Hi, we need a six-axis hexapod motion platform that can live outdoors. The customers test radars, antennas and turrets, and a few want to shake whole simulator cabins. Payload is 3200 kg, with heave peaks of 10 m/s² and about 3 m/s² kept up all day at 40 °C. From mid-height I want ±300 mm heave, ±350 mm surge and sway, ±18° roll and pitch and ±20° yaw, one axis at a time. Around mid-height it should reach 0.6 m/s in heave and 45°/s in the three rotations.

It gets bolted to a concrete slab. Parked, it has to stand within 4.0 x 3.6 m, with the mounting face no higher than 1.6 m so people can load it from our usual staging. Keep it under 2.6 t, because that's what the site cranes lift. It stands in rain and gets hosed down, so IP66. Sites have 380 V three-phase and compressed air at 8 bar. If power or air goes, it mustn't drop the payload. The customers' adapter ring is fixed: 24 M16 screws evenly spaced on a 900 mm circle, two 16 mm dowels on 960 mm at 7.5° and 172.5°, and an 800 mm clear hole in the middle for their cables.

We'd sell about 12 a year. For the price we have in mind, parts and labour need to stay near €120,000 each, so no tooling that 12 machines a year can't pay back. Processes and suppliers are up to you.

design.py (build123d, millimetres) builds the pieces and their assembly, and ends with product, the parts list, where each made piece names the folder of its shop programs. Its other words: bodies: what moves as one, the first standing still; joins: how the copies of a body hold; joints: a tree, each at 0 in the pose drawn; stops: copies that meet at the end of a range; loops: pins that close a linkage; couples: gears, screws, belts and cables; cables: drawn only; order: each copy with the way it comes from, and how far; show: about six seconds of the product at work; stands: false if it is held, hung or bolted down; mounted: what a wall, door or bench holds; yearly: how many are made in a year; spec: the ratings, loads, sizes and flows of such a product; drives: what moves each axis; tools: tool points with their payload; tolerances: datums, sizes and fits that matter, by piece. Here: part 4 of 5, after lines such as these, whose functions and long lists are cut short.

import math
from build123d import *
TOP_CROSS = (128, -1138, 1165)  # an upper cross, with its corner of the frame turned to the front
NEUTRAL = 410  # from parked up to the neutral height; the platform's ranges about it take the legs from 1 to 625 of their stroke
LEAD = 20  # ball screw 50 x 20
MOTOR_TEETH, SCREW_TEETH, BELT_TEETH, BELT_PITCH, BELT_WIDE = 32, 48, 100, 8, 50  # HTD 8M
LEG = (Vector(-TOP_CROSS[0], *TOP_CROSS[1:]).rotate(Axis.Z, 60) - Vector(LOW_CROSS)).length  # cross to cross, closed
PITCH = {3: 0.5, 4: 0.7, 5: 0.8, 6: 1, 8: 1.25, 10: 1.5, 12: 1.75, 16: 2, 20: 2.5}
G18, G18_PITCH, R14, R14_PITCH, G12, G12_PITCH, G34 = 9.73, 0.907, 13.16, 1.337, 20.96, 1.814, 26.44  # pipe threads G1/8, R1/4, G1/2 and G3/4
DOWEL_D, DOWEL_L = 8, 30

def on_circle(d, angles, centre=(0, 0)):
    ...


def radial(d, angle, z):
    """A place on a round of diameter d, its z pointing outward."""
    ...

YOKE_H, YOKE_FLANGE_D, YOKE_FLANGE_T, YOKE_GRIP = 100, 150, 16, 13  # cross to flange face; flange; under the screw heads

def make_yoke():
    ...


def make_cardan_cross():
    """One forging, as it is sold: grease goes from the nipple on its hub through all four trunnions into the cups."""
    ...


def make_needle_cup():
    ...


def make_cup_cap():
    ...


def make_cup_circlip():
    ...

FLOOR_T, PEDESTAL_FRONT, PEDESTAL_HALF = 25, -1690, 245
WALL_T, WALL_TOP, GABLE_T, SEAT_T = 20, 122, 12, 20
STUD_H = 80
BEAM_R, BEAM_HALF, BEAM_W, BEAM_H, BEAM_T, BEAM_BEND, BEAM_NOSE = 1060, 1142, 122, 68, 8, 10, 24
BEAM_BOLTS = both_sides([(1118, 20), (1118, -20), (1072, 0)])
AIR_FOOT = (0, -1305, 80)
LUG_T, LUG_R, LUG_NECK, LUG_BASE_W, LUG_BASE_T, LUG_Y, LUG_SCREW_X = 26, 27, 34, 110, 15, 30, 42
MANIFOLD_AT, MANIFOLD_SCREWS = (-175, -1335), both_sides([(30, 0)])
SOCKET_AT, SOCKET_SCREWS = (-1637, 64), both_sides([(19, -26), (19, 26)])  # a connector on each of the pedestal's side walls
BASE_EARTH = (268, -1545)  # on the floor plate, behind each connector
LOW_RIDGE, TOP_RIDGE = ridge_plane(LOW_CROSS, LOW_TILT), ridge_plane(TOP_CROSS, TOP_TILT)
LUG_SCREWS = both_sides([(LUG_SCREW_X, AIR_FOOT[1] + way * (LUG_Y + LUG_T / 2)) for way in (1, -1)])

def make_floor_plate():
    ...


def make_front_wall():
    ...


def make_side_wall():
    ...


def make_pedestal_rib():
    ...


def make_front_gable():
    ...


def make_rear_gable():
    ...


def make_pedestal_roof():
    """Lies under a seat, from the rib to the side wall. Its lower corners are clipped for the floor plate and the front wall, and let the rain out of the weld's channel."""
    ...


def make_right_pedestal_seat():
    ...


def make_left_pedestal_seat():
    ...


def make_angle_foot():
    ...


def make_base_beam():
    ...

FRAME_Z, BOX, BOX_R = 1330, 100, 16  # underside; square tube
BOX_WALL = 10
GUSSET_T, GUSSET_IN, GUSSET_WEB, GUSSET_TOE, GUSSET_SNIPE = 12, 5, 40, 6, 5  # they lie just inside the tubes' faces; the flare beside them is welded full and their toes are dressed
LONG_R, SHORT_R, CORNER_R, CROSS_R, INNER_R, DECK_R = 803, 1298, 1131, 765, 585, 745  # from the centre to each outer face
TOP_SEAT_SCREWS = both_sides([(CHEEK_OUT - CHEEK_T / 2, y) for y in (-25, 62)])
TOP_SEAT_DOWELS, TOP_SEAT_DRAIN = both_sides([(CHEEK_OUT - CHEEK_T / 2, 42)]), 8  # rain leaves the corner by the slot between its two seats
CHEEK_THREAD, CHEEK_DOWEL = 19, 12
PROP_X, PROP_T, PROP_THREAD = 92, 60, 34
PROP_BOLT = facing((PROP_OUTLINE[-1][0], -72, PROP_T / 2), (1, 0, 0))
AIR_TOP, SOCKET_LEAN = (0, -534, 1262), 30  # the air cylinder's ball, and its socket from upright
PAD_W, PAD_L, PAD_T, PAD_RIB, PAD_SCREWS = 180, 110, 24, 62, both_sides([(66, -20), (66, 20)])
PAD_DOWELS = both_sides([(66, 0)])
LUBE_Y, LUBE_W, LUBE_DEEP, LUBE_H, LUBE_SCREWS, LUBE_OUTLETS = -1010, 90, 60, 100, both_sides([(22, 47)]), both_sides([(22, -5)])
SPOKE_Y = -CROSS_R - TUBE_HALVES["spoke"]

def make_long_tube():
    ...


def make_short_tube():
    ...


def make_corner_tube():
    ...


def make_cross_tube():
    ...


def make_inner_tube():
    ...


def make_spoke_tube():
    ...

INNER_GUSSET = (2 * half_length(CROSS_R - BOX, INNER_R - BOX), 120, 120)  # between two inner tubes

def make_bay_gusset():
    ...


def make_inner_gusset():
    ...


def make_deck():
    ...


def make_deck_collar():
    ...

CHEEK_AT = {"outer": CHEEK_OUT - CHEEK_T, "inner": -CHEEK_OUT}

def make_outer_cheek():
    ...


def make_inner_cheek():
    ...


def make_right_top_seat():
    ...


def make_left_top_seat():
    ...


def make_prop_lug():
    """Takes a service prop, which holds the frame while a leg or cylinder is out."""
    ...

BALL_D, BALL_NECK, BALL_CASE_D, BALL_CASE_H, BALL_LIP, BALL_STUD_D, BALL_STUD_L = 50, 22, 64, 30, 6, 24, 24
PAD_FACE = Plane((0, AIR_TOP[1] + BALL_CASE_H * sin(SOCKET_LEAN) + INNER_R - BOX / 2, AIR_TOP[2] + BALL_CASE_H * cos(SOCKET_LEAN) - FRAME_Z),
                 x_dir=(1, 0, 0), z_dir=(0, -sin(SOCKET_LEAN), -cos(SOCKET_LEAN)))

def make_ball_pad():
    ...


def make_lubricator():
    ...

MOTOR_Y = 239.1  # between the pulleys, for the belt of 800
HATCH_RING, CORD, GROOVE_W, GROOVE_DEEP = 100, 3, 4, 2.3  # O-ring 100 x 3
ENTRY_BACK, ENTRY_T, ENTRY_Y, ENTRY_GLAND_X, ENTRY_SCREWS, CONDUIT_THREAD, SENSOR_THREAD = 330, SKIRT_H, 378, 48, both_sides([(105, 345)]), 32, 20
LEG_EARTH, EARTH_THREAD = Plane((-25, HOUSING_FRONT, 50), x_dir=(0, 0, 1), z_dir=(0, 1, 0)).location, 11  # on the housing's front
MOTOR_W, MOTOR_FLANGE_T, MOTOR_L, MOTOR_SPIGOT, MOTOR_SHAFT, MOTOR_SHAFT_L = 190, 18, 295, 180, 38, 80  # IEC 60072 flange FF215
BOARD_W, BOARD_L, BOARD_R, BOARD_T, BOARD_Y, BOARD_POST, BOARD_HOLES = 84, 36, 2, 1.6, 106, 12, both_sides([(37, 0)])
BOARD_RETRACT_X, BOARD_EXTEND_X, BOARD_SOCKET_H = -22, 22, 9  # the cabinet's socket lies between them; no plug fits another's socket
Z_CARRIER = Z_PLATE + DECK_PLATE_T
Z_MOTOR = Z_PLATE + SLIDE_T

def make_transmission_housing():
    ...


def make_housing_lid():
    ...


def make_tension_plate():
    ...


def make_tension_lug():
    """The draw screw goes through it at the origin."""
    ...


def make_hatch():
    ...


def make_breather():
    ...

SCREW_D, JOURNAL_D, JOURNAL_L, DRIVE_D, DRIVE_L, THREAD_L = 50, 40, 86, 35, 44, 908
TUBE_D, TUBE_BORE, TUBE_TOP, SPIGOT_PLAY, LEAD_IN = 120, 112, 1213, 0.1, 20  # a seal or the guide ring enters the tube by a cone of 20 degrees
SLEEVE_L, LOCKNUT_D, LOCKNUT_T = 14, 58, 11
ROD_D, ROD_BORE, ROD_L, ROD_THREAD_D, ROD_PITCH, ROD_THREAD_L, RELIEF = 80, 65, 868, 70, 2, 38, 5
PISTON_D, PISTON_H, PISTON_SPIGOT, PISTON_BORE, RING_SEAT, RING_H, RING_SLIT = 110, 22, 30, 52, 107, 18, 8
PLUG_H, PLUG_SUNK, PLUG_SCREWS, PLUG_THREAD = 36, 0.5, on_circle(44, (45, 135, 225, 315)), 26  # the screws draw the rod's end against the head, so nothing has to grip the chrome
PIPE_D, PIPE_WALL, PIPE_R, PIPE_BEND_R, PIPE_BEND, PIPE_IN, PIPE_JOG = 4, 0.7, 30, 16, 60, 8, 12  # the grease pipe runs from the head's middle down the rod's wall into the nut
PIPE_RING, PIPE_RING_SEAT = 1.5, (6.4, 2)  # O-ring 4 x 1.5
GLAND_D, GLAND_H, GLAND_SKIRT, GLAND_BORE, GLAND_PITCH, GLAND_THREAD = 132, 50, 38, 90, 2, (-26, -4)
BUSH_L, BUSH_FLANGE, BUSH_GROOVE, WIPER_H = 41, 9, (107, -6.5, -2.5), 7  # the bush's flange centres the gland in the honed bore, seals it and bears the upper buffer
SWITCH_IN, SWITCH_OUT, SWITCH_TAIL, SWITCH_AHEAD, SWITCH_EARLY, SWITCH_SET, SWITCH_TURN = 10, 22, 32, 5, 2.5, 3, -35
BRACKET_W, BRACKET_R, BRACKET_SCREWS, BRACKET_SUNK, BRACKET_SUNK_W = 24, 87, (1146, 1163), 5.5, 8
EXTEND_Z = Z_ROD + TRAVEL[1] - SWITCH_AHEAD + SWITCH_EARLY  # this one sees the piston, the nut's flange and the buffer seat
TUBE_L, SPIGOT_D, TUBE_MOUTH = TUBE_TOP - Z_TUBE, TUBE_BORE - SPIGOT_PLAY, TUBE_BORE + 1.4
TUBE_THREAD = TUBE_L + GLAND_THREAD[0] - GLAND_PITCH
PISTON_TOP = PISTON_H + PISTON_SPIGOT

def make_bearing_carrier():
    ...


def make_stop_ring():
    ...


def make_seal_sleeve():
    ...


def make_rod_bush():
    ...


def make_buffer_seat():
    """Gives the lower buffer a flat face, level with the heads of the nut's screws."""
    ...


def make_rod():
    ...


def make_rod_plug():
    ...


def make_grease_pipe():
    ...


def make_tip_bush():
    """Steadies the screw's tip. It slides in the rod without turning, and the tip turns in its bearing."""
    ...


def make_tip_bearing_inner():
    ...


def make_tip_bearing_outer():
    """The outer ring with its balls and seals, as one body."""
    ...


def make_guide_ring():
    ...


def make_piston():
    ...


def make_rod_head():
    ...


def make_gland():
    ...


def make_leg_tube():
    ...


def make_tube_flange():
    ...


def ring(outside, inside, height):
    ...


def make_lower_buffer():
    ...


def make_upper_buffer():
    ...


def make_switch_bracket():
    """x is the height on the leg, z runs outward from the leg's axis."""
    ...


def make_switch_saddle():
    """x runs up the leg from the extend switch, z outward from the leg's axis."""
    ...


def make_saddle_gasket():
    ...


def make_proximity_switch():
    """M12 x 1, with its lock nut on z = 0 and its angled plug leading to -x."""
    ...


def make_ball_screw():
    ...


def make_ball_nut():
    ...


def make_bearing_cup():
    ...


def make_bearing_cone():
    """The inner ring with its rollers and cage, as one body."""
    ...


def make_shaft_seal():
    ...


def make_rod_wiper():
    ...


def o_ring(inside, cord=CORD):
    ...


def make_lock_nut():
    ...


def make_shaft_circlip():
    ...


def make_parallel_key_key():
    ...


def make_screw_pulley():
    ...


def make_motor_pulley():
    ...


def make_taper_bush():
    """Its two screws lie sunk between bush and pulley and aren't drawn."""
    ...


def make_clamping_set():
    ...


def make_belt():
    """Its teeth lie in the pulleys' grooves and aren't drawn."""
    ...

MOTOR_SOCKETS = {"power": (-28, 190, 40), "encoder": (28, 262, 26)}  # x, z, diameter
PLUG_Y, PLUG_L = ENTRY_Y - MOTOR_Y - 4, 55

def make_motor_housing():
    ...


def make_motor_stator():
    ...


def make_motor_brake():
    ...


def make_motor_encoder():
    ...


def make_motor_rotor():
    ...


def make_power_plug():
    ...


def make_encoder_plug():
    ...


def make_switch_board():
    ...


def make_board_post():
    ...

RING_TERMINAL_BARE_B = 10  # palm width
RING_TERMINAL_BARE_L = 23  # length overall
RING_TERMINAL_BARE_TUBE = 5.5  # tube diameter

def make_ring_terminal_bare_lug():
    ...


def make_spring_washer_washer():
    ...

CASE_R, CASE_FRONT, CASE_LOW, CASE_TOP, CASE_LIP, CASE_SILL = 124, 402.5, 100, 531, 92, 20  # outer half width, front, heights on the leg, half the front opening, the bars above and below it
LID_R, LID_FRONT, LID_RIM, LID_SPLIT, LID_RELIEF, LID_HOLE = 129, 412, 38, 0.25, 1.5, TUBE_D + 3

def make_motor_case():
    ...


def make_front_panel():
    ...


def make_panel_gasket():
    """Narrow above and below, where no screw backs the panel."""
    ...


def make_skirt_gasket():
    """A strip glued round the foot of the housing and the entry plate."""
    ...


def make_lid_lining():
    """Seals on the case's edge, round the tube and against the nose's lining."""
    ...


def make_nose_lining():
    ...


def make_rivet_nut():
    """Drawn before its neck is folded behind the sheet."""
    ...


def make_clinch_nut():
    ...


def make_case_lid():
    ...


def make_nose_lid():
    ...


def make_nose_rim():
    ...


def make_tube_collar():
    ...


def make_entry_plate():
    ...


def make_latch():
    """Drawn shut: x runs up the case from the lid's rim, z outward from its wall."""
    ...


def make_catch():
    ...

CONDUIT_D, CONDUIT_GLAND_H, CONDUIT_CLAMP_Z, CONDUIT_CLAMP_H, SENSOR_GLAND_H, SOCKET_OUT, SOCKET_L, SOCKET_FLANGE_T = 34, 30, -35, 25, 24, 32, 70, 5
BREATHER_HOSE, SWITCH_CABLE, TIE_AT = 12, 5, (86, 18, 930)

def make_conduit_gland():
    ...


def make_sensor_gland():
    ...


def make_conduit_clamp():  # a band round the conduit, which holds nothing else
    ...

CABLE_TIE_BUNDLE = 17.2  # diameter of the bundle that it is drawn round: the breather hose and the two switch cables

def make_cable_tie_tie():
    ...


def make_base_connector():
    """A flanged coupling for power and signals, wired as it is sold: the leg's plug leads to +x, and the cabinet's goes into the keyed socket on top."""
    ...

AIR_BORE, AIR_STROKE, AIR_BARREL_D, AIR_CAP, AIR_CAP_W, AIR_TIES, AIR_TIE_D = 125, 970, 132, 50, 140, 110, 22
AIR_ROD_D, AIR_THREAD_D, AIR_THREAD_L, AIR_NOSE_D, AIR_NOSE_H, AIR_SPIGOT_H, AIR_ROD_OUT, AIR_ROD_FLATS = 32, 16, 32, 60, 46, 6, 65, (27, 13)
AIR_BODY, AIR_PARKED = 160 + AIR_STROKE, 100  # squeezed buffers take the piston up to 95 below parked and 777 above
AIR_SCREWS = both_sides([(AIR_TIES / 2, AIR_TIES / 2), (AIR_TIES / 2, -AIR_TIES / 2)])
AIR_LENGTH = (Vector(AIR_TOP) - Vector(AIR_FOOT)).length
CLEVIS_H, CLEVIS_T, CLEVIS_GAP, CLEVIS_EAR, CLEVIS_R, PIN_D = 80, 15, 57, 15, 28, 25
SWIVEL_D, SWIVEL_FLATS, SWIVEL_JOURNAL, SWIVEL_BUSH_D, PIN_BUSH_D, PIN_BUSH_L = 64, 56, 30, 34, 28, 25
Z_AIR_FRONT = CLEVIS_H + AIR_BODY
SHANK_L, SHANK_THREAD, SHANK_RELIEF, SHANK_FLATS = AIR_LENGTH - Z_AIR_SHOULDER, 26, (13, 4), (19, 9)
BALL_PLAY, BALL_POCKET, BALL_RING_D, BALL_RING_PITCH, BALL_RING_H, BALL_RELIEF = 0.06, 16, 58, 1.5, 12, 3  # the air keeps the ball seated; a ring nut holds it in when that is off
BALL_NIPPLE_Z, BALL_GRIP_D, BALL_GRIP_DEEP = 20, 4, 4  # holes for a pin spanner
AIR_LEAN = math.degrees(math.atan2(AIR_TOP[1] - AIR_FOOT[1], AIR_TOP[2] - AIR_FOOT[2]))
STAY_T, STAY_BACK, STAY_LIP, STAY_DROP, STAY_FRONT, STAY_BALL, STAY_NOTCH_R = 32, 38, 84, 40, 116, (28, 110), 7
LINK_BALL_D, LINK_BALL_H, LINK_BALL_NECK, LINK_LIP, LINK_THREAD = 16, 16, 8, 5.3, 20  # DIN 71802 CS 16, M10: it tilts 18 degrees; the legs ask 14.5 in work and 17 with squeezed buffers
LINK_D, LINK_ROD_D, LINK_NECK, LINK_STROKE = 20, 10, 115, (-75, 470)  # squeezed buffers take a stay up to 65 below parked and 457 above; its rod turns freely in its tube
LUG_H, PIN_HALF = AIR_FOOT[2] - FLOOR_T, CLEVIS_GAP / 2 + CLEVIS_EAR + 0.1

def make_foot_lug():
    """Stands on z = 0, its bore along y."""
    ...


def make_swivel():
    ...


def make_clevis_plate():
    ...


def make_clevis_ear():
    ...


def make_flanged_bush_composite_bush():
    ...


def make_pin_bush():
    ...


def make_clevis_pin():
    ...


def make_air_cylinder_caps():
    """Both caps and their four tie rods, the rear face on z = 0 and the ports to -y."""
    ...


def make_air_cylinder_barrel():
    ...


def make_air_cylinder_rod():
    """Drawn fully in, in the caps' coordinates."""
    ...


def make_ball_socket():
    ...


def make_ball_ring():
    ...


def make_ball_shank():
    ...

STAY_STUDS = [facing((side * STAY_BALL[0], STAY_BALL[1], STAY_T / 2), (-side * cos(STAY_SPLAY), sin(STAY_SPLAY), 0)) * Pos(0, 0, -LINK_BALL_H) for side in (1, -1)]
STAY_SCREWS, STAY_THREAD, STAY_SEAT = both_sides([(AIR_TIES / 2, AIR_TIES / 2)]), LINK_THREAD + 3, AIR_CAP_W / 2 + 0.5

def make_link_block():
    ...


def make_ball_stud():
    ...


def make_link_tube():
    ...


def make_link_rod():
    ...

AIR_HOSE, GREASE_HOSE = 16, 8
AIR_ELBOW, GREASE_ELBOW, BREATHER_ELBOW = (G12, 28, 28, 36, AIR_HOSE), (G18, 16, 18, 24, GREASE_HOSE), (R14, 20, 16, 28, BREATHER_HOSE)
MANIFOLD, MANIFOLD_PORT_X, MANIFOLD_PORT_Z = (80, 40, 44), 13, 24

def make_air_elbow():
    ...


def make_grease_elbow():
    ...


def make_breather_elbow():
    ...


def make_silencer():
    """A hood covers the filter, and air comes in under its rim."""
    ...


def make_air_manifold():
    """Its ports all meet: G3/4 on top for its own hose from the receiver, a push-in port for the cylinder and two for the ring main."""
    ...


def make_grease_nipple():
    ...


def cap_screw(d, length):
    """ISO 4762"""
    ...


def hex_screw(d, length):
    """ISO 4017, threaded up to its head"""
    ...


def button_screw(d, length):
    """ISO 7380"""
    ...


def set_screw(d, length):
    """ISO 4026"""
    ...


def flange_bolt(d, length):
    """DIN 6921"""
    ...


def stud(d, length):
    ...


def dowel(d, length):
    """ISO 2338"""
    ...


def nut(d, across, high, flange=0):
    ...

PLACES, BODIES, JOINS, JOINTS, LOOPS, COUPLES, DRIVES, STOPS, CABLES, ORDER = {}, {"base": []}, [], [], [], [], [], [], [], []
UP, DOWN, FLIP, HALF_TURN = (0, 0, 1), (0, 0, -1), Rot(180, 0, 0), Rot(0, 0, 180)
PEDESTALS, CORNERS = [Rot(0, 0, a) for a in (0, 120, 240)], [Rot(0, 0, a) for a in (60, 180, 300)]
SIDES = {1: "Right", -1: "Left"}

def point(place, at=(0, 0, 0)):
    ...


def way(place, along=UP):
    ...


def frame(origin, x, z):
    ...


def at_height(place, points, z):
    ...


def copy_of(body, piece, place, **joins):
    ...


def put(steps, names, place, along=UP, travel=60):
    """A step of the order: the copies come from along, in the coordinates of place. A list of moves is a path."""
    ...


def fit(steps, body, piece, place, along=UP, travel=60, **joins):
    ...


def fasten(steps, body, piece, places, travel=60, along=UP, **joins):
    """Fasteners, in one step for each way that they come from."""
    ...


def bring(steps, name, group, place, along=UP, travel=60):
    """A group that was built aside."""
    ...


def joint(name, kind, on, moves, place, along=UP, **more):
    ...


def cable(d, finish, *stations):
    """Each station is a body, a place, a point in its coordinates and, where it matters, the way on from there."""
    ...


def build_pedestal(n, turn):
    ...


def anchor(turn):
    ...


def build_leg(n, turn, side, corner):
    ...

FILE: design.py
def build_air_spring(n, turn):
    swivel, barrel, rod = f"air swivel {n}", f"air cylinder {n}", f"air rod {n}"
    foot = turn * frame(AIR_FOOT, (1, 0, 0), (0, 1, 0))
    air = turn * Pos(AIR_FOOT) * Rot(-AIR_LEAN, 0, 0)
    pivot, clevis, steps = [], [], []
    block = fit(pivot, swivel, "Swivel", foot)
    fasten(pivot, swivel, "Pin bush", [foot * radial(2 * (SWIVEL_FLATS / 2 - PIN_BUSH_L), a, 0) for a in (0, 180)], 30, press=[block])
    for side in SIDES:
        bushed, place = [], turn * Pos(0, AIR_FOOT[1] + side * (LUG_Y + LUG_T / 2), FLOOR_T) * Rot(0, 0, 90 + side * 90)
        lug = fit(bushed, "base", "Foot lug", place)
        fit(bushed, "base", "Lug bush", turn * Pos(AIR_FOOT) * radial(2 * LUG_Y, side * 90, 0) * FLIP, UP, 30, press=[lug])
        bring(pivot, f"foot lug {n} {SIDES[side].lower()}", bushed, turn, (0, side, 0), 40)
    bring(ORDER, f"air foot {n}", pivot, turn, UP, 100)
    fasten(ORDER, "base", "Clevis screw", at_height(turn, LUG_SCREWS, FLOOR_T + LUG_BASE_T))
    manifold = turn * Pos(*MANIFOLD_AT, FLOOR_T)
    fit(ORDER, "base", "Air manifold", manifold)
    fasten(ORDER, "base", "Manifold screw", at_height(manifold, MANIFOLD_SCREWS, MANIFOLD[2]), 70)

    caps, front = air * Pos(0, 0, CLEVIS_H), air * Pos(0, 0, Z_AIR_FRONT)
    put(steps, [copy_of(barrel, "Air cylinder caps", caps), copy_of(barrel, "Air cylinder barrel", caps), copy_of(rod, "Air cylinder rod", caps * Pos(0, 0, AIR_PARKED))], air)
    plate = fit(clevis, barrel, "Clevis plate", air * Pos(0, 0, CLEVIS_H - CLEVIS_T))
    for x in (CLEVIS_GAP / 2, -CLEVIS_GAP / 2 - CLEVIS_EAR):
        fit(clevis, barrel, "Clevis ear", air * Plane.YZ.offset(x).location, (0, -1, 0), weld=[plate])
    bring(steps, f"clevis {n}", clevis, air, DOWN)
    fasten(steps, barrel, "Clevis screw", [place * FLIP for place in at_height(air, AIR_SCREWS, CLEVIS_H - CLEVIS_T)])
    port = caps * radial(AIR_CAP_W, 270, AIR_CAP / 2) * Rot(0, 0, -115)
    fasten(steps, barrel, "Air elbow", [port], 20)
    fasten(steps, barrel, "Silencer", [caps * radial(AIR_CAP_W, 270, AIR_BODY - AIR_CAP / 2)], 20)
    fit(steps, barrel, "Link block", front)
    fasten(steps, barrel, "Block screw", at_height(front, STAY_SCREWS, STAY_T))
    fasten(steps, barrel, "Tie rod screw", at_height(front, [(x, -y) for x, y in STAY_SCREWS], 0))
    socket, balled = turn * Pos(AIR_TOP) * Rot(-SOCKET_LEAN, 0, 0), []
    fit(balled, "platform", "Ball socket", socket)
    fit(balled, "platform", "Grease nipple", socket * radial(BALL_CASE_D, 180, BALL_NIPPLE_Z), travel=20)
    fit(balled, rod, "Ball shank", air * Pos(0, 0, AIR_LENGTH), DOWN, 40)
    fit(balled, "platform", "Ball ring", socket, DOWN, 90)
    bring(steps, f"ball joint {n}", balled, air, UP, 40)
    pad = turn * Pos(0, BOX / 2 - INNER_R, FRAME_Z)
    block = copy_of("platform", "Ball pad", pad)
    put(steps, [block], socket)
    fasten(steps, "platform", "Dowel", at_height(pad, PAD_DOWELS, BOX_WALL - 1 - DOWEL_L), 40, press=[block])
    bring(ORDER, f"air spring {n}", steps, air, UP, 100)
    fit(ORDER, barrel, "Clevis pin", air * radial(0, 0, 0), [(0, 0, 130), (300, 0, 0)])
    fasten(ORDER, barrel, "Shaft circlip", [air * radial(2 * PIN_HALF, a, 0) for a in (0, 180)], 15)

    joint(f"air {n} swing", "hinge", "base", swivel, foot, range=[-AIR_SWING, AIR_SWING])
    joint(f"air {n} tilt", "hinge", swivel, barrel, air, (1, 0, 0), range=AIR_TILT)
    joint(f"air {n}", "slide", barrel, rod, front, range=[-AIR_PARKED, AIR_STROKE - AIR_PARKED], holds_by="load")
    LOOPS.append({"between": [rod, "platform"], "type": "ball", "at": point(socket)})
    return port, pad, [front * place for place in STAY_STUDS]


def build_link(n, start, end):
    """From the right stud of one cylinder's head to the left stud of the next."""
    near, far = f"air cylinder {n}", f"air cylinder {n % 3 + 1}"
    a, b = (Vector(point(stud, (0, 0, LINK_BALL_H))) for stud in (start, end))
    tube, eye = frame(a, b - a, way(start)), frame(b, a - b, way(end))
    stay = [copy_of(near, "Link stud", start), copy_of(f"link {n}", "Link tube", tube), copy_of(f"link rod {n}", "Link rod", eye), copy_of(far, "Link stud", end)]
    put(ORDER, stay, Location(), [way(start, (0, 0, LINK_THREAD + 2)), (0, 0, -150)])  # the studs are screwed in first, and the sockets clipped onto them
    joint(f"link {n} ball", "ball", near, f"link {n}", tube, range={"tilt": [-LINK_TILT, LINK_TILT], "lean": [-LINK_TILT, LINK_TILT], "turn": [-LINK_TURN, LINK_TURN]})
    joint(f"link {n}", "slide", f"link {n}", f"link rod {n}", tube * Pos((b - a).length - LINK_NECK, 0, 0), (1, 0, 0), range=LINK_STROKE)
    LOOPS.append({"between": [f"link rod {n}", far], "type": "ball", "at": list(b)})
    return (b - a).length


def build_frame():
    steps, lugs, mid = [], [], FRAME_Z + BOX / 2
    deck = fit(steps, "platform", "Deck", Pos(0, 0, FRAME_Z + BOX))
    fit(steps, "platform", "Deck collar", Pos(0, 0, FRAME_Z), DOWN, 120, weld=[deck])

    def tubes(piece, turns, r, spin, seams):
        return [fit(steps, "platform", piece, turn * Pos(0, BOX / 2 - r, mid) * Rot(0, 0, spin), DOWN, 120, weld=seams(k)) for k, turn in enumerate(turns)]

    long = tubes("Long tube", PEDESTALS, LONG_R, 180, lambda k: [deck])
    beside = lambda k: [long[k], long[(k + 1) % 3]]
    short = tubes("Short tube", CORNERS, SHORT_R, 180, beside)
    corner = tubes("Corner tube", CORNERS, CORNER_R, 0, beside)
    cross = tubes("Cross tube", CORNERS, CROSS_R, 0, lambda k: [deck, *beside(k)])
    inner = tubes("Inner tube", PEDESTALS, INNER_R, 0, lambda k: [deck, cross[k], cross[k - 1]])
    spoke = tubes("Spoke tube", CORNERS, BOX / 2 - SPOKE_Y, 90, lambda k: [corner[k], cross[k]])
    for k, (turn, at_corner) in enumerate(zip(PEDESTALS, CORNERS)):
        fit(steps, "platform", "Inner gusset", at_corner * Pos(-INNER_GUSSET[0] / 2, BOX - CROSS_R, FRAME_Z + GUSSET_IN), DOWN, weld=[cross[k], inner[k], inner[(k + 1) % 3]])
        for side, ring_tube in zip((-1, 1), beside(k)):
            for level in (-1, 1):
                place = at_corner * frame((side * BOX / 2, -CROSS_R, mid + level * (BOX / 2 - GUSSET_IN - GUSSET_T / 2)), (side, 0, 0), (0, 0, -side))
                fit(steps, "platform", "Bay gusset", place * Pos(0, 0, -GUSSET_T / 2), (0, 0, -side * level), weld=[spoke[k], cross[k], ring_tube])
        for kind, under in (("outer", short), ("inner", corner)):
            fit(steps, "platform", f"{kind.capitalize()} cheek", at_corner * TOP_RIDGE.offset(CHEEK_AT[kind]).location, (0, -1, 0), weld=[under[k]])
        for x in (PROP_X, -PROP_X - PROP_T):
            lugs.append(turn * Pos(x, 0, FRAME_Z) * Plane.YZ.location)
            fit(steps, "platform", "Prop lug", lugs[-1], (0, -1, 0), weld=[long[k], inner[k]])
        box = at_corner * Pos(0, LUBE_Y, FRAME_Z)
        fit(steps, "platform", "Lubricator", box, DOWN)
        fasten(steps, "platform", "Lubricator screw", [place * FLIP for place in at_height(box, LUBE_SCREWS, -5)], 20)
    fasten(steps, "platform", "Flange bolt", [lug * PROP_BOLT for lug in lugs], 40)  # the props' bolts stay in their lugs
    bring(ORDER, "frame", steps, Location(), UP, 200)
    return deck


Z_ENTRY = YOKE_H
FOOT_SWING, HEAD_SWING, ROD_TWIST, AIR_SWING, AIR_TILT, LINK_TILT, LINK_TURN = 35, 45, 30, 34, [-12, 31], 18, 50

MOUNTED = [build_pedestal(n, turn) for n, turn in enumerate(PEDESTALS, 1)]
for corner in CORNERS:
    beam = corner * Pos(0, -BEAM_R, FLOOR_T)
    fit(ORDER, "base", "Base beam", beam, travel=100)
    fasten(ORDER, "base", "Flange bolt", at_height(beam, BEAM_BOLTS, BEAM_T))
MOUNTED += [name for turn in PEDESTALS for name in anchor(turn)]
AIR_SPRINGS = [build_air_spring(n, turn) for n, turn in enumerate(PEDESTALS, 1)]
LINK_LENGTH = max(build_link(n, AIR_SPRINGS[n - 1][2][0], AIR_SPRINGS[n % 3][2][1]) for n in (1, 2, 3))
LEG_PLACES = [(turn, side, CORNERS[k if side > 0 else k - 1]) for k, turn in enumerate(PEDESTALS) for side in SIDES]
LEGS = [build_leg(n, *where) for n, where in enumerate(LEG_PLACES, 1)]
DECK = build_frame()
for (*_, head), top_seat_copy in zip(LEGS, [name for name in BODIES["platform"] if "top seat" in name]):  # two dowels place each seat and take its side load; its screws are of class 10.9
    for side in SIDES:
        way_in = [(0, 0, 40), (side * 15, 0, 0), (0, -60, 100), (side * 200, -100, 130)]
        put(ORDER, [copy_of("platform", "Dowel", head * Pos(x, y, -YOKE_H - SEAT_T - CHEEK_DOWEL), press=[top_seat_copy]) for x, y in TOP_SEAT_DOWELS if x * side > 0], head, way_in)
        put(ORDER, [copy_of("platform", "Seat screw", head * Pos(x, y, -YOKE_H)) for x, y in TOP_SEAT_SCREWS if x * side > 0], head, way_in)
for _, pad, _ in AIR_SPRINGS:
    screws = [copy_of("platform", "Seat screw", place * FLIP) for place in at_height(pad, PAD_SCREWS, -PAD_T)]
    put(ORDER, screws, pad, [(0, 0, -50), (0, 400, 0)])

# Supply rails, all from the cabinet, which stands apart and is left out; each leg's cables end at its base connector.
#   380 V three-phase, 16 A rated and 75 A peak for each leg: one servo drive, behind 32 A fuses, to each motor, by the power cable (4 x 6 mm2 and a brake pair) and the power plug.
#   Earth: the power cable's fourth core goes to the motor, and a 6 mm2 wire from each of its ends to an earth screw, on the pedestal and in the leg's box.
#   24 V, 1.2 A: each holding brake, from its drive's brake output, by the brake pair of the power cable.
#   10 V, 0.2 A: each multi-turn encoder, from its drive's encoder input, by the encoder cable and plug.
#   1 mA: the Pt1000 in each motor's winding, from its drive's temperature input, by a pair of the encoder cable. An open or shorted sensor reads as too hot.
#   24 V, 0.1 A: each switch board, by the five-core signal cable; it feeds the two limit switches, returns their signals to the drive's inputs, and its thermistor tells the drive's analogue input how warm the box is.
#     The retract switch's lead ends in a latching plug of one row, the extend switch's in one of two rows.
#     Both switches are normally closed: the end of the stroke, a cut lead, a pulled plug and a blown fuse all drop the signal, and the drive then brakes. The encoder is absolute, so there is no home switch.
#   The cabinet's two-channel stop button ramps the drives down, removes their torque and lets the brakes fall in; so does the light curtain that keeps people out of reach.
#   The drives slow each leg towards its ends. If that fails, the switch cuts the torque 6 ms before the buffer takes the leg from full speed.
#   Air, 8 bar: from the site by a spring-return 3/2 valve, which shuts it off and vents the rest whenever the drives are off, to the receiver with its relief valve, by a hose to each manifold, and on to the foot of its cylinder; the ring main evens the three. The lubricators run on their own batteries.
def wire_leg(n, turn, side, corner, leg, upper, switches, vent, greased):
    on, mouth = f"leg {n}", Z_ENTRY - CONDUIT_GLAND_H
    socket = (side * (PEDESTAL_HALF + SOCKET_OUT), SOCKET_AT[0] - SOCKET_L, SOCKET_AT[1])

    def conduit(x=0):
        loop = [(side * a + x, b, c) for a, b, c in CONDUIT_LOOP]
        return [*[(on, leg, (-x, ENTRY_Y, z), DOWN) for z in (mouth, CONDUIT_CLAMP_Z + CONDUIT_CLAMP_H / 2, CONDUIT_CLAMP_Z - 10)], *[("base", turn, at) for at in loop], ("base", turn, (socket[0] + x, *socket[1:]), (0, 1, 0))]

    def to_board(hand, x, end, rise, aside=0):
        """Inside the box, from a gland in the entry plate to a socket of the switch board; along the motor's flank, which leaves the way to the tension plate's screws free."""
        flank, z = hand * (MOTOR_SPIGOT / 2 + 4), Z_MOTOR + rise
        return [(on, leg, (x, ENTRY_Y, Z_ENTRY + ENTRY_T), UP), (on, leg, (x, ENTRY_Y, Z_MOTOR), UP), (on, leg, (hand * 75, ENTRY_Y - 18, z - 8)), (on, leg, (flank, MOTOR_Y + 70, z), (0, -1, 0)),
                (on, leg, (flank, MOTOR_Y - 70, z), (0, -1, 0)), (on, leg, ((flank + end) / 2, BOARD_Y + aside, z), (-hand, 0, 0)), (on, leg, (end, BOARD_Y, Z_CARRIER + BOARD_POST + BOARD_T + BOARD_SOCKET_H), DOWN)]

    def down_the_leg(hand, thick, angle, across, sag):
        """From its place in the cable tie down the upper side of tube and box, and under the box to a gland."""
        in_tie = on_circle(CABLE_TIE_BUNDLE - thick, [angle])[0]
        x, y = TIE_AT[0] + in_tie[0], TIE_AT[1] + in_tie[1]
        outside = [(x + 4, y + 10, CASE_TOP + 200), (LID_R + 14, y + 10, CASE_TOP), (CASE_R + 14, y + 20, CASE_LOW + 100), (CASE_R + 14, MOTOR_Y - 90 + 2 * in_tie[1], CASE_LOW - 50 + in_tie[1]),
                   (CASE_R / 2 + hand * side * ENTRY_GLAND_X / 2 + across, MOTOR_Y + 50, sag)]
        return [*[(on, leg, (side * x, y, TIE_AT[2] + z), DOWN) for z in (10, 0, -10)], *[(on, leg, (side * a, b, c)) for a, b, c in outside],
                (on, leg, (hand * ENTRY_GLAND_X + side * across, ENTRY_Y, Z_ENTRY - SENSOR_GLAND_H - 10), UP)]

    cable(CONDUIT_D, "black plastic", *conduit())
    for (x, z, d), across, thick, finish in zip(MOTOR_SOCKETS.values(), (6.4, -5.3), (15, 8), ("orange rubber", "green rubber")):
        cable(thick, finish, (on, leg, (x, MOTOR_Y + PLUG_Y, Z_MOTOR + z - d / 2 - 10 - PLUG_L), DOWN), (on, leg, (-across, ENTRY_Y, Z_ENTRY + ENTRY_T), DOWN), *conduit(across))
    signal = to_board(side, side * 11.6, 0, 60, 25)
    cable(4, "grey rubber", *[(*station[:3], *[[-v for v in w] for w in station[3:]]) for station in reversed(signal)], *conduit(-side * 11.6))
    (x, z, d), reach, lying = MOTOR_SOCKETS["power"], RING_TERMINAL_BARE_L - RING_TERMINAL_BARE_B / 2, RING_TERMINAL_BARE_TUBE / 2
    cable(5, EARTH_WIRE, (on, leg * Pos(0, 0, YOKE_H) * LEG_EARTH, (reach, 0, lying), (1, 0, 0)), (on, leg, (x - 6, ENTRY_Y - 10, Z_MOTOR)), (on, leg, (x - 10, MOTOR_Y + PLUG_Y, Z_MOTOR + z - d / 2 - 10 - PLUG_L), UP))
    cable(5, EARTH_WIRE, ("base", turn, (side * BASE_EARTH[0], BASE_EARTH[1] - reach, FLOOR_T + lying), (0, -1, 0)), ("base", turn, (side * BASE_EARTH[0], SOCKET_AT[0] + 21, SOCKET_AT[1]), (0, -1, 0)))
    retract, extend = ((on, switch, (-SWITCH_TAIL, 0, SWITCH_OUT), (-1, 0, 0)) for switch in switches)
    over_saddle = (on, upper, (BRACKET_R + SWITCH_OUT - 3, 0, EXTEND_Z))
    for hand, start, angle, socket_x in ((1, [retract, over_saddle], -35, BOARD_RETRACT_X), (-1, [extend], -85, BOARD_EXTEND_X)):  # the same socket in every leg; the lead to the far one passes above
        cable(SWITCH_CABLE, "black rubber", *start, *down_the_leg(-side, SWITCH_CABLE, angle, hand * 3, 10 * hand),
              *to_board(-side, side * (hand * 3 - ENTRY_GLAND_X), socket_x, 75 if side * socket_x > 0 else 55))
    under_leads = [(on, upper, (TUBE_D / 2 + BREATHER_HOSE, y, TIE_AT[2] + z)) for y, z in ((34, 150), (side * 22, 60))]
    cable(BREATHER_HOSE, "light grey plastic", (on, vent, (BREATHER_ELBOW[3], 0, BREATHER_ELBOW[2]), (1, 0, 0)), *under_leads, *down_the_leg(side, BREATHER_HOSE, 120, 0, -70),
          (on, leg, (side * ENTRY_GLAND_X, ENTRY_Y, Z_ENTRY + ENTRY_T), UP))
    outlet, (_, _, high, reach, _) = (-side * LUBE_OUTLETS[0][0], LUBE_Y + LUBE_OUTLETS[0][1], FRAME_Z - LUBE_H - 22), GREASE_ELBOW
    cable(GREASE_HOSE, "white plastic", ("platform", corner, outlet, DOWN), ("platform", corner, (2 * outlet[0], outlet[1] + 5, outlet[2] - 120)),
          (f"rod {n}", greased, (reach + 65, -side * 15, high)), (f"rod {n}", greased, (reach, 0, high), (-1, 0, 0)))


def pipe_air(n, turn, corner, after, elbow):
    x, y, z = *MANIFOLD_AT, FLOOR_T + MANIFOLD_PORT_Z
    port, half = MANIFOLD_PORT_X, MANIFOLD[1] / 2 + 15
    cable(AIR_HOSE, "grey plastic", ("base", turn, (x + port, y - half, z), (0, -1, 0)), ("base", turn, (x + port + HOSE_BEND, y - half - HOSE_BEND, z), (1, 0, 0)), *[("base", turn, at) for at in HOSE_LOOP],
          (f"air cylinder {n}", elbow, (AIR_ELBOW[3], 0, AIR_ELBOW[2]), (-1, 0, 0)))
    over, lying = FLOOR_T + BEAM_H + AIR_HOSE, FLOOR_T + BEAM_T + AIR_HOSE / 2 + 1
    in_beam = [("base", corner, (-720, BEAM_W / 2 - BEAM_R, over)), *[("base", corner, (a, -BEAM_R, lying), (1, 0, 0)) for a in (-480, 620)], ("base", corner, (850, BEAM_W / 2 - BEAM_R, over))]
    cable(AIR_HOSE, "grey plastic", ("base", turn, (x + port, y + half, z), (0, 1, 0)), ("base", turn, (0, y + 200, 40), (1, 0, 0)), *in_beam,
          ("base", after, (x - port - HOSE_BEND, y + half + HOSE_BEND, z + 15), (1, 0, -0.3)), ("base", after, (x - port, y + half, z), (0, -1, 0)))


def pose(x=0, y=0, z=0, roll=0, pitch=0, yaw=0):
    """The legs' strokes that put the platform there, measured from its neutral height."""
    move = Pos(x, y, TOP_CROSS[2] + NEUTRAL + z) * Rot(roll, pitch, yaw) * Pos(0, 0, -TOP_CROSS[2])
    return {f"leg {n}.slide": round(((move * head).position - leg.position).length - LEG, 1) for n, (leg, *_, head) in enumerate(LEGS, 1)}


CONDUIT_LOOP, HOSE_LOOP, HOSE_BEND, EARTH_WIRE = [(150, -1862, 270), (225, -1850, 115)], [(55, -1425, 60), (125, -1385, 135)], 60, "green plastic"
for n, (where, places) in enumerate(zip(LEG_PLACES, LEGS), 1):
    wire_leg(n, *where, *places[:-1])
for k, (foot_port, *_) in enumerate(AIR_SPRINGS):
    pipe_air(k + 1, PEDESTALS[k], CORNERS[k], PEDESTALS[(k + 1) % 3], foot_port)
SHOW = [{"move": move, "seconds": seconds} for move, seconds in (
    (pose(z=350), 1.5), (pose(roll=19), 1), (pose(pitch=-19), 1), (pose(yaw=22), 1), (pose(x=420), 1), (pose(y=-400), 1), (pose(z=-NEUTRAL), 1.2))]


# ---------------------------------------------------------------- the pieces: what they are made of, or what is bought
PAINT, STEEL, ALUMINIUM = "#93a1b8 paint", "structural steel S355", "aluminium 6061-T6"


def thread(male, d, pitch, start, end):
    return {"male": male, "d": d, "pitch": pitch, "from": list(start), "to": list(end)}


def axial(male, d, pitch, start, end):
    return thread(male, d, pitch, (0, 0, start), (0, 0, end))


def bought(name, material, finish, grams, *threads, **more):
    return {"bought": name, "material": material, "finish": finish, "grams": grams, **({"threads": list(threads)} if threads else {}), **more}


MADE = {
    (STEEL, PAINT): ["Floor plate", "Front wall", "Side wall", "Pedestal rib", "Front gable", "Rear gable", "Pedestal roof", "Right pedestal seat", "Left pedestal seat", "Angle foot", "Long tube", "Short tube",
                     "Corner tube", "Cross tube", "Inner tube", "Spoke tube", "Deck", "Deck collar", "Outer cheek", "Inner cheek", "Right top seat", "Left top seat", "Prop lug", "Leg tube",
                     "Tube flange", "Rod head", "Bay gusset", "Inner gusset"],
    ("mild steel S235", PAINT): ["Base beam"],
    ("steel DC01", PAINT): ["Motor case", "Front panel", "Case lid", "Nose lid", "Nose rim", "Tube collar"],
    ("ductile iron", PAINT): ["Yoke"],
    ("case-hardening steel 16MnCr5", "ground steel"): ["Seal sleeve"],
    ("steel C45", "bright steel"): ["Bearing carrier", "Piston", "Buffer seat", "Rod plug"],
    ("alloy steel 42CrMo4", "bright steel"): ["Stop ring"],
    ("steel C45", "chrome"): ["Rod"],
    ("steel C45", "zinc steel"): ["Ball pad", "Swivel"],
    (STEEL, "zinc steel"): ["Foot lug", "Clevis plate", "Clevis ear", "Tension lug"],
    ("stainless steel 304", "polished stainless steel"): ["Gland"],
    ("stainless steel 304", "stainless steel"): ["Grease pipe"],
    ("stainless steel 420", "stainless steel"): ["Clevis pin"],
    ("stainless steel 420", "ground steel"): ["Ball shank"],
    (ALUMINIUM, PAINT): ["Transmission housing", "Housing lid", "Hatch", "Switch bracket", "Switch saddle"],
    (ALUMINIUM, "aluminium"): ["Tension plate"],
    (ALUMINIUM, "#26272b paint"): ["Entry plate", "Link block"],
    ("phosphor bronze", "bronze"): ["Rod bush"],
    ("phosphor bronze", "#26272b paint"): ["Ball socket"],
    ("steel C45", "#26272b paint"): ["Ball ring"],
    ("acetal (POM)", "white plastic"): ["Tip bush", "Guide ring"],
    ("TPU", "#c9752b plastic"): ["Lower buffer", "Upper buffer"],
    ("foam", "black rubber"): ["Panel gasket", "Skirt gasket", "Lid lining", "Nose lining"],
    ("rubber EPDM", "black rubber"): ["Saddle gasket"],
    ("FR4", "green plastic"): ["Switch board"],
}
PIECES = {name: {"folder": name.lower().replace(" ", "_"), "material": material, "finish": finish} for (material, finish), names in MADE.items() for name in names}
PIECES["Rod"]["threads"] = [axial(False, ROD_THREAD_D, ROD_PITCH, z, z + ROD_THREAD_L) for z in (0, ROD_L - ROD_THREAD_L)]
PIECES["Piston"]["threads"] = [axial(True, ROD_THREAD_D, ROD_PITCH, PISTON_H + RELIEF, PISTON_TOP)]
PIECES["Rod plug"]["threads"] = [axial(True, ROD_THREAD_D, ROD_PITCH, -PLUG_H, 0)]
PIECES["Gland"]["threads"] = [axial(False, TUBE_D, GLAND_PITCH, *GLAND_THREAD)]
PIECES["Leg tube"]["threads"] = [axial(True, TUBE_D, GLAND_PITCH, TUBE_THREAD, TUBE_L)]
PIECES["Ball shank"]["threads"] = [axial(True, AIR_THREAD_D, PITCH[AIR_THREAD_D], -SHANK_L - SHANK_THREAD, -SHANK_L - SHANK_RELIEF[1])]
PIECES["Ball socket"]["threads"] = [axial(True, BALL_RING_D, BALL_RING_PITCH, 0, BALL_RING_H - BALL_RELIEF), axial(True, BALL_STUD_D, 2, BALL_CASE_H + BALL_RELIEF + 1, BALL_CASE_H + BALL_STUD_L)]
PIECES["Ball ring"]["threads"] = [axial(False, BALL_RING_D, BALL_RING_PITCH, BALL_RELIEF - 0.5, BALL_RING_H)]
PIECES["Ball pad"]["threads"] = [thread(False, BALL_STUD_D, 2, PAD_FACE.origin, PAD_FACE.from_local_coords((0, 0, -BALL_STUD_L - 3)))]

SERVO = "servo motor 400 V 8 kW, 38 N m at 2000 1/min in open air, 110 N m peak, 3600 1/min at most, flange 190, with Pt1000 winding sensor, 24 V holding brake of 60 N m and multi-turn encoder"
SCREW_SET, BEARING = f"ball screw and nut {SCREW_D} x {LEAD}, thread {THREAD_L} long, 56 kN dynamic and 150 kN static, axial grease port", "taper roller bearing 30308, 40 x 90 x 25.25"
CYLINDER = f"tie-rod air cylinder ISO 15552, {AIR_BORE} x {AIR_STROKE}, female rod thread M{AIR_THREAD_D}, polyurethane seals, 10 bar"
DAMPER = f"telescopic stay 10/20, stroke {LINK_STROKE[1] - LINK_STROKE[0]}, stainless, with angle joints DIN 71802 CS 16 M10"
PIECES |= {
    "Motor housing": bought(SERVO, "aluminium", "black paint", 9800),
    "Motor stator": bought(SERVO, "electrical steel and copper", "copper", 14500),
    "Motor rotor": bought(SERVO, "steel and magnets", "bright steel", 9000),
    "Motor brake": bought(SERVO, "steel", "zinc steel", 2800),
    "Motor encoder": bought(SERVO, "aluminium", "black plastic", 200),
    "Power plug": bought("motor power plug M40, 4 + 2 poles, 630 V 75 A, keyed, quick lock", "zinc", "nickel", 220),
    "Encoder plug": bought("encoder plug M23, 17 poles, keyed, quick lock", "zinc", "nickel", 90),
    "Ball screw": bought(SCREW_SET, "bearing steel", "bright steel", 14700, axial(True, JOURNAL_D, 1.5, -JOURNAL_L, 14 - JOURNAL_L)),
    "Ball nut": bought(SCREW_SET, "bearing steel", "grey steel", 2250),
    "Thrust bearing cup": bought(BEARING, "bearing steel 100Cr6", "ground steel", 238),
    "Thrust bearing cone": bought(BEARING, "bearing steel 100Cr6", "ground steel", 482),
    "Lock nut": bought("bearing lock nut KM8 M40 x 1.5, self-locking", "steel", "blackened steel", 105, axial(False, JOURNAL_D, 1.5, 0, LOCKNUT_T)),
    "Shaft seal": bought("rotary shaft seal 50 x 90 x 10, type A, nbr", "rubber", "black rubber", 60),
    "Rod wiper": bought("rod wiper 80 x 90 x 7/9, polyurethane in a steel ring", "rubber", "black rubber", 30),
    "Screw pulley": bought("timing pulley HTD 8M, 48 teeth, 50 mm belt, without flanges, bore 60", "aluminium", "anodised aluminium", 1150),
    "Motor pulley": bought("timing pulley HTD 8M, 32 teeth, 50 mm belt, for taper bush 1615", "steel", "blackened steel", 1100),
    "Taper bush": bought("taper bush 1615, bore 38 with keyway, with its screws", "cast iron", "blackened steel", 330),
    "Clamping set": bought("keyless clamping set 35 x 60, 700 N m", "steel", "bright steel", 480),
    "Motor key": bought("parallel key DIN6885 A 10 x 8 x 50, steel C45", "steel C45", "bright steel", 30.05),
    "Belt": bought(f"timing belt HTD 8M, {BELT_WIDE} wide, endless, {BELT_TEETH * BELT_PITCH} long, {BELT_TEETH} teeth, carbon cords", "rubber", "black rubber", 190, flexible=True),
    "Cardan cross": bought("forged cardan cross 32 x 120, case-hardened and ground, drilled, with grease nipple", "case-hardening steel 20MnCr5", PAINT, 1750),
    "Needle cup": bought("needle roller bearing cup 32 x 52 for a cardan cross, with seal", "bearing steel", PAINT, 360),
    "Cup cap": bought("sealing end cap 52 x 7, steel covered with nbr", "steel", PAINT, 22),
    "Cup circlip": bought("bore circlip DIN 472 52 x 2, groove 55 x 2.15", "spring steel", "blackened spring steel", 8.8, flexible=True),
    "Shaft circlip": bought("shaft circlip DIN 471 25 x 1.2, groove 23.9 x 1.3", "spring steel", "blackened spring steel", 1.8, flexible=True),
    "Lug bush": bought("flanged composite bush 30 x 34 x 26, flange 42", "mild steel strip with sintered bronze and PTFE lining", "tin-plated steel", 46.37),
    "Pin bush": bought("wrapped composite bush 25 x 28 x 25", "steel", "bronze", 24),
    "Air cylinder caps": bought(CYLINDER, "aluminium", "#26272b paint", 9300,
                                *[thread(False, 12, PITCH[12], (x, y, z), (x, y, z + deep)) for x, y in AIR_SCREWS for z, deep in ((0, 22), (AIR_BODY, -22))],
                                *[thread(False, G12, G12_PITCH, (0, -AIR_CAP_W / 2, z), (0, 14 - AIR_CAP_W / 2, z)) for z in (AIR_CAP / 2, AIR_BODY - AIR_CAP / 2)]),
    "Air cylinder barrel": bought(CYLINDER, "aluminium", "anodised aluminium", 3930),
    "Air cylinder rod": bought(CYLINDER, "chromed steel C45", "chrome", 9300, axial(False, AIR_THREAD_D, PITCH[AIR_THREAD_D], AIR_BODY + AIR_ROD_OUT, AIR_BODY + AIR_ROD_OUT - AIR_THREAD_L)),
    "Link stud": bought(DAMPER, "stainless steel", "stainless steel", 35, axial(True, 10, PITCH[10], 0, -LINK_THREAD)),
    "Link tube": bought(DAMPER, "stainless steel", "polished stainless steel", 900),
    "Link rod": bought(DAMPER, "stainless steel", "chrome", 390),
    "Air elbow": bought("push-in elbow G1/2, 16 mm tube, swivelling, 10 bar", "brass", "nickel", 110, axial(True, G12, G12_PITCH, 0, -11)),
    "Grease elbow": bought("push-in elbow G1/8, 8 mm tube, swivelling, for grease", "PBT and brass", "black plastic", 14, axial(True, G18, G18_PITCH, 0, -6.8)),
    "Breather elbow": bought("push-in elbow R1/4, 12 mm tube, swivelling", "PBT and brass", "black plastic", 22, axial(True, R14, R14_PITCH, 0, -8.2)),
    "Silencer": bought("breather filter G1/2, 900 l/min, water-repellent, with a hood against water jets, IP66", "stainless steel 304", "stainless steel", 95, axial(True, G12, G12_PITCH, 0, -10)),
    "Air manifold": bought("air manifold, inlet G3/4 and three push-in ports 16 mm, 10 bar", "aluminium", "anodised aluminium", 370),
    "Lubricator": bought("automatic lubricator, two outlets, 250 ml cartridge, battery, IP66", "aluminium", "grey paint", 1500),
    "Grease nipple": bought("stainless cone grease nipple M6", "stainless steel", "stainless steel", 3, axial(True, 6, PITCH[6], 0, -5.5)),
    "Breather": bought("breather filter M20 x 1.5, 250 l/min, with a hood against water jets", "PA6", "white plastic", 40, axial(True, 20, 1.5, 0, -8)),
    "Conduit gland": bought("conduit gland M32 x 1.5 for corrugated conduit 34, with strain relief, IP66", "PA6", "black plastic", 26, axial(True, CONDUIT_THREAD, 1.5, 0, -10)),
    "Sensor gland": bought("cable gland M20 x 1.5, with inserts for one 12 mm or two 5 mm, IP66", "PA6", "grey plastic", 11, axial(True, SENSOR_THREAD, 1.5, 0, -10)),
    "Conduit clamp": bought("conduit clamp 34", "PA6", "white plastic", 10),
    "Cable tie": bought("cable tie 3.6 x 140, nylon, 180 N", "pa66", "black plastic", 0.71, flexible=True),
    "Base connector": bought("angled hybrid coupling with flange, 630 V 75 A and 24 signal poles, keyed and quick-locking at both ends, with the leg's plug, IP66", "zinc", "black plastic", 560),
    "Proximity switch": bought("inductive proximity switch M12 x 1, 24 V PNP, normally closed, flush, 4 mm, with angled plug, IP67", "brass", "nickel", 40, axial(True, 12, 1, 0, -SWITCH_IN)),
    "Latch": bought("weld-on toggle latch 135 x 34, wire bail, stainless", "stainless steel 304", "stainless steel", 110),
    "Catch": bought("weld-on catch plate for toggle latch, stainless", "stainless steel 304", "stainless steel", 12),
    "Board post": bought("brass spacer post M3 x 12, male and female", "brass", "brass", 2.7, axial(True, 3, PITCH[3], 0, -6), axial(False, 3, PITCH[3], BOARD_POST, BOARD_POST - 7)),
    "Flange bolt": bought("hex flange bolt M16 x 30, class 8.8, zinc plated, DIN 6921", "steel, class 8.8", "zinc steel", 98, axial(True, 16, PITCH[16], 0, -30)),
    "Spring washer": bought("spring lock washer M6, DIN 7980, square section, 6.1 x 9.9 x 1.6", "zinc steel", "zinc steel", 0.487),
    "Earth terminal": bought("bare ring terminal 6 mm2, M6", "copper, tinned", "tin", 2.1),
    "Rivet nut": bought("closed-end rivet nut M6, flat head, sheet 0.5-3, stainless", "stainless steel 304", "stainless steel", 7, axial(False, 6, PITCH[6], -7.5, -19)),
    "Clinch nut": bought("blind self-clinching nut M4, hole 5.4, stainless", "stainless steel 304", "stainless steel", 1.3, axial(False, 4, PITCH[4], -1.4, 6)),
    "Anchor nut": bought("flange nut M20, class 8, zinc plated, DIN 6923", "steel, class 8", "zinc steel", 85, axial(False, 20, PITCH[20], 0, 20)),
}
PIECES |= {name: {"bought": size, "finish": "zinc steel"} for name, size in {
    "Yoke screw": "ISO4762 M12x30", "Clevis screw": "ISO4762 M12x35", "Motor screw": "ISO4762 M12x35", "Pedestal screw": "ISO4762 M12x35", "Head screw": "ISO4762 M12x30", "Block screw": "ISO4762 M12x50", "Tie rod screw": "ISO4762 M12x16",
    "Nut screw": "ISO4762 M10x40", "Seat screw": "ISO4762 M10x35", "Housing screw": "ISO4762 M10x40", "Flange screw": "ISO4762 M10x50", "Draw screw": "ISO4017 M8x45", "Draw nut": "ISO4035 M8",
    "Lug screw": "ISO4762 M8x25", "Lubricator screw": "ISO4762 M6x12", "Cover screw": "ISO4762 M6x18", "Entry screw": "ISO4762 M6x35", "Manifold screw": "ISO4762 M6x55", "Earth screw": "ISO4762 M6x12",
    "Bracket screw": "ISO4762 M4x25", "Saddle screw": "ISO4762 M4x10", "Connector screw": "ISO4762 M5x16", "Board screw": "ISO4762 M3x6", "Washer": "ISO7089 M10", "Anchor stud": f"ROD M20x{STUD_H}"}.items()}
PIECES |= {name: {"bought": size, "finish": "stainless steel"} for name, size in {
    "Gland screw": "ISO4026 M5x6", "Tube screw": "ISO7380 M6x4", "Skirt screw": "ISO7380 M6x16", "Panel screw": "ISO7380 M6x20", "Collar screw": "ISO7380 M4x8"}.items()}
PIECES |= {name: {"bought": size} for name, size in {
    "Dowel": f"ISO2338 {DOWEL_D}x{DOWEL_L}", "Tip bearing inner": "BEARING 6005", "Tip bearing outer": "BEARING 6005", "Gland O-ring": f"ORING {BUSH_GROOVE[0]}x{CORD}",
    "Hatch O-ring": f"ORING {HATCH_RING}x{CORD}", "Pipe O-ring": f"ORING {PIPE_D}x{PIPE_RING}"}.items()}
# Dowelled pieces are screwed together bare, the first is drilled and reamed through the holes of the second, and both are marked as mates
REAMED_TOGETHER = [["Transmission housing", "Housing lid"], ["Inner tube", "Ball pad"], *[["Pedestal roof", f"{hand} pedestal seat"] for hand in SIDES.values()],
                   *[[f"{kind.capitalize()} cheek", f"{hand} top seat"] for kind in CHEEK_AT for hand in SIDES.values()]]

if __name__ == "__main__":
    floor_plate = make_floor_plate()
    front_wall = make_front_wall()
    pedestal_rib = make_pedestal_rib()
    side_wall = make_side_wall()
    front_gable = make_front_gable()
    rear_gable = make_rear_gable()
    pedestal_roof = make_pedestal_roof()
    right_pedestal_seat = make_right_pedestal_seat()
    left_pedestal_seat = make_left_pedestal_seat()
    earth_terminal = make_ring_terminal_bare_lug()
    spring_washer = make_spring_washer_washer()
    earth_screw = cap_screw(6, 12)
    base_beam = make_base_beam()
    flange_bolt_piece = flange_bolt(16, 30)
    angle_foot = make_angle_foot()
    anchor_stud = stud(20, STUD_H)
    anchor_nut = nut(20, 30, 20, 43)
    swivel = make_swivel()
    pin_bush = make_pin_bush()
    foot_lug = make_foot_lug()
    lug_bush = make_flanged_bush_composite_bush()
    clevis_screw = cap_screw(12, 35)
    air_manifold = make_air_manifold()
    manifold_screw = cap_screw(6, 55)
    air_cylinder_caps = make_air_cylinder_caps()
    air_cylinder_barrel = make_air_cylinder_barrel()
    air_cylinder_rod = make_air_cylinder_rod()
    clevis_plate = make_clevis_plate()
    clevis_ear = make_clevis_ear()
    air_elbow = make_air_elbow()
    silencer = make_silencer()
    link_block = make_link_block()
    block_screw = cap_screw(12, 50)
    tie_rod_screw = cap_screw(12, 16)
    ball_shank = make_ball_shank()
    ball_socket = make_ball_socket()
    ball_ring = make_ball_ring()
    ball_pad = make_ball_pad()
    clevis_pin = make_clevis_pin()
    shaft_circlip = make_shaft_circlip()
    link_stud = make_ball_stud()
    link_tube = make_link_tube()
    link_rod = make_link_rod()
    bearing_carrier = make_bearing_carrier()
    thrust_bearing_cup = make_bearing_cup()
    thrust_bearing_cone = make_bearing_cone()
    stop_ring = make_stop_ring()
    lower_buffer = make_lower_buffer()
    shaft_seal = make_shaft_seal()
    piston = make_piston()
    guide_ring = make_guide_ring()
    ball_screw = make_ball_screw()
    ball_nut = make_ball_nut()
    buffer_seat = make_buffer_seat()
    nut_screw = cap_screw(10, 40)
    tip_bush = make_tip_bush()
    tip_bearing_inner = make_tip_bearing_inner()
    tip_bearing_outer = make_tip_bearing_outer()
    grease_pipe = make_grease_pipe()
    rod = make_rod()
    rod_plug = make_rod_plug()
    upper_buffer = make_upper_buffer()
    seal_sleeve = make_seal_sleeve()
    lock_nut = make_lock_nut()
    housing_lid = make_housing_lid()
    leg_tube = make_leg_tube()
    tube_flange = make_tube_flange()
    flange_screw = cap_screw(10, 50)
    gland = make_gland()
    rod_bush = make_rod_bush()
    rod_wiper = make_rod_wiper()
    gland_o_ring = o_ring(BUSH_GROOVE[0])
    grease_nipple = make_grease_nipple()
    gland_screw = set_screw(5, 6)
    tube_screw = button_screw(6, 4)
    rod_head = make_rod_head()
    pipe_o_ring = o_ring(PIPE_D, PIPE_RING)
    head_screw = cap_screw(12, 30)
    screw_pulley = make_screw_pulley()
    clamping_set = make_clamping_set()
    tension_plate = make_tension_plate()
    tension_lug = make_tension_lug()
    draw_screw = hex_screw(8, 45)
    draw_nut = nut(8, 13, 4)
    lug_screw = cap_screw(8, 25)
    washer = ring(20, 10.5, 2)
    seat_screw = cap_screw(10, 35)
    motor_stator = make_motor_stator()
    motor_rotor = make_motor_rotor()
    motor_housing = make_motor_housing()
    motor_brake = make_motor_brake()
    motor_encoder = make_motor_encoder()
    motor_key = make_parallel_key_key()
    motor_pulley = make_motor_pulley()
    taper_bush = make_taper_bush()
    motor_screw = cap_screw(12, 35)
    yoke_screw = cap_screw(12, 30)
    belt = make_belt()
    transmission_housing = make_transmission_housing()
    dowel_piece = dowel(DOWEL_D, DOWEL_L)
    yoke = make_yoke()
    housing_screw = cap_screw(10, 40)
    board_post = make_board_post()
    switch_board = make_switch_board()
    board_screw = cap_screw(3, 6)
    power_plug = make_power_plug()
    encoder_plug = make_encoder_plug()
    hatch = make_hatch()
    hatch_o_ring = o_ring(HATCH_RING)
    cover_screw = cap_screw(6, 18)
    breather = make_breather()
    entry_plate = make_entry_plate()
    entry_screw = cap_screw(6, 35)
    conduit_gland = make_conduit_gland()
    conduit_clamp = make_conduit_clamp()
    sensor_gland = make_sensor_gland()
    skirt_gasket = make_skirt_gasket()
    motor_case = make_motor_case()
    rivet_nut = make_rivet_nut()
    skirt_screw = button_screw(6, 16)
    front_panel = make_front_panel()
    panel_gasket = make_panel_gasket()
    panel_screw = button_screw(6, 20)
    case_lid = make_case_lid()
    nose_lid = make_nose_lid()
    nose_rim = make_nose_rim()
    catch = make_catch()
    clinch_nut = make_clinch_nut()
    lid_lining = make_lid_lining()
    nose_lining = make_nose_lining()
    tube_collar = make_tube_collar()
    collar_screw = button_screw(4, 8)
    latch = make_latch()
    switch_bracket = make_switch_bracket()
    bracket_screw = cap_screw(4, 25)
    saddle_gasket = make_saddle_gasket()
    switch_saddle = make_switch_saddle()
    saddle_screw = cap_screw(4, 10)
    proximity_switch = make_proximity_switch()
    breather_elbow = make_breather_elbow()
    cable_tie = make_cable_tie_tie()
    grease_elbow = make_grease_elbow()
    cardan_cross = make_cardan_cross()
    needle_cup = make_needle_cup()
    cup_circlip = make_cup_circlip()
    cup_cap = make_cup_cap()
    left_top_seat = make_left_top_seat()
    pedestal_screw = cap_screw(12, 35)
    base_connector = make_base_connector()
    connector_screw = cap_screw(5, 16)
    right_top_seat = make_right_top_seat()
    deck = make_deck()
    deck_collar = make_deck_collar()
    long_tube = make_long_tube()
    short_tube = make_short_tube()
    corner_tube = make_corner_tube()
    cross_tube = make_cross_tube()
    inner_tube = make_inner_tube()
    spoke_tube = make_spoke_tube()
    inner_gusset = make_inner_gusset()
    bay_gusset = make_bay_gusset()
    outer_cheek = make_outer_cheek()
    inner_cheek = make_inner_cheek()
    prop_lug = make_prop_lug()

    lubricator = make_lubricator()
    lubricator_screw = cap_screw(6, 12)
    assembly = Compound(children=[
        *[place * floor_plate for place in PLACES["Floor plate"]],  # Floor plate
        *[place * front_wall for place in PLACES["Front wall"]],  # Front wall
        *[place * pedestal_rib for place in PLACES["Pedestal rib"]],  # Pedestal rib
        *[place * side_wall for place in PLACES["Side wall"]],  # Side wall
        *[place * front_gable for place in PLACES["Front gable"]],  # Front gable
        *[place * rear_gable for place in PLACES["Rear gable"]],  # Rear gable
        *[place * pedestal_roof for place in PLACES["Pedestal roof"]],  # Pedestal roof
        *[place * right_pedestal_seat for place in PLACES["Right pedestal seat"]],  # Right pedestal seat
        *[place * left_pedestal_seat for place in PLACES["Left pedestal seat"]],  # Left pedestal seat
        *[place * earth_terminal for place in PLACES["Earth terminal"]],  # Earth terminal
        *[place * spring_washer for place in PLACES["Spring washer"]],  # Spring washer
        *[place * earth_screw for place in PLACES["Earth screw"]],  # Earth screw
        *[place * base_beam for place in PLACES["Base beam"]],  # Base beam
        *[place * flange_bolt_piece for place in PLACES["Flange bolt"]],  # Flange bolt
        *[place * angle_foot for place in PLACES["Angle foot"]],  # Angle foot
        *[place * anchor_stud for place in PLACES["Anchor stud"]],  # Anchor stud
        *[place * anchor_nut for place in PLACES["Anchor nut"]],  # Anchor nut
        *[place * swivel for place in PLACES["Swivel"]],  # Swivel
        *[place * pin_bush for place in PLACES["Pin bush"]],  # Pin bush
        *[place * foot_lug for place in PLACES["Foot lug"]],  # Foot lug
        *[place * lug_bush for place in PLACES["Lug bush"]],  # Lug bush
        *[place * clevis_screw for place in PLACES["Clevis screw"]],  # Clevis screw
        *[place * air_manifold for place in PLACES["Air manifold"]],  # Air manifold
        *[place * manifold_screw for place in PLACES["Manifold screw"]],  # Manifold screw
        *[place * air_cylinder_caps for place in PLACES["Air cylinder caps"]],  # Air cylinder caps
        *[place * air_cylinder_barrel for place in PLACES["Air cylinder barrel"]],  # Air cylinder barrel
        *[place * air_cylinder_rod for place in PLACES["Air cylinder rod"]],  # Air cylinder rod
        *[place * clevis_plate for place in PLACES["Clevis plate"]],  # Clevis plate
        *[place * clevis_ear for place in PLACES["Clevis ear"]],  # Clevis ear
        *[place * air_elbow for place in PLACES["Air elbow"]],  # Air elbow
        *[place * silencer for place in PLACES["Silencer"]],  # Silencer
        *[place * link_block for place in PLACES["Link block"]],  # Link block
        *[place * block_screw for place in PLACES["Block screw"]],  # Block screw
        *[place * tie_rod_screw for place in PLACES["Tie rod screw"]],  # Tie rod screw
        *[place * ball_shank for place in PLACES["Ball shank"]],  # Ball shank
        *[place * ball_socket for place in PLACES["Ball socket"]],  # Ball socket
        *[place * ball_ring for place in PLACES["Ball ring"]],  # Ball ring
        *[place * ball_pad for place in PLACES["Ball pad"]],  # Ball pad
        *[place * clevis_pin for place in PLACES["Clevis pin"]],  # Clevis pin
        *[place * shaft_circlip for place in PLACES["Shaft circlip"]],  # Shaft circlip
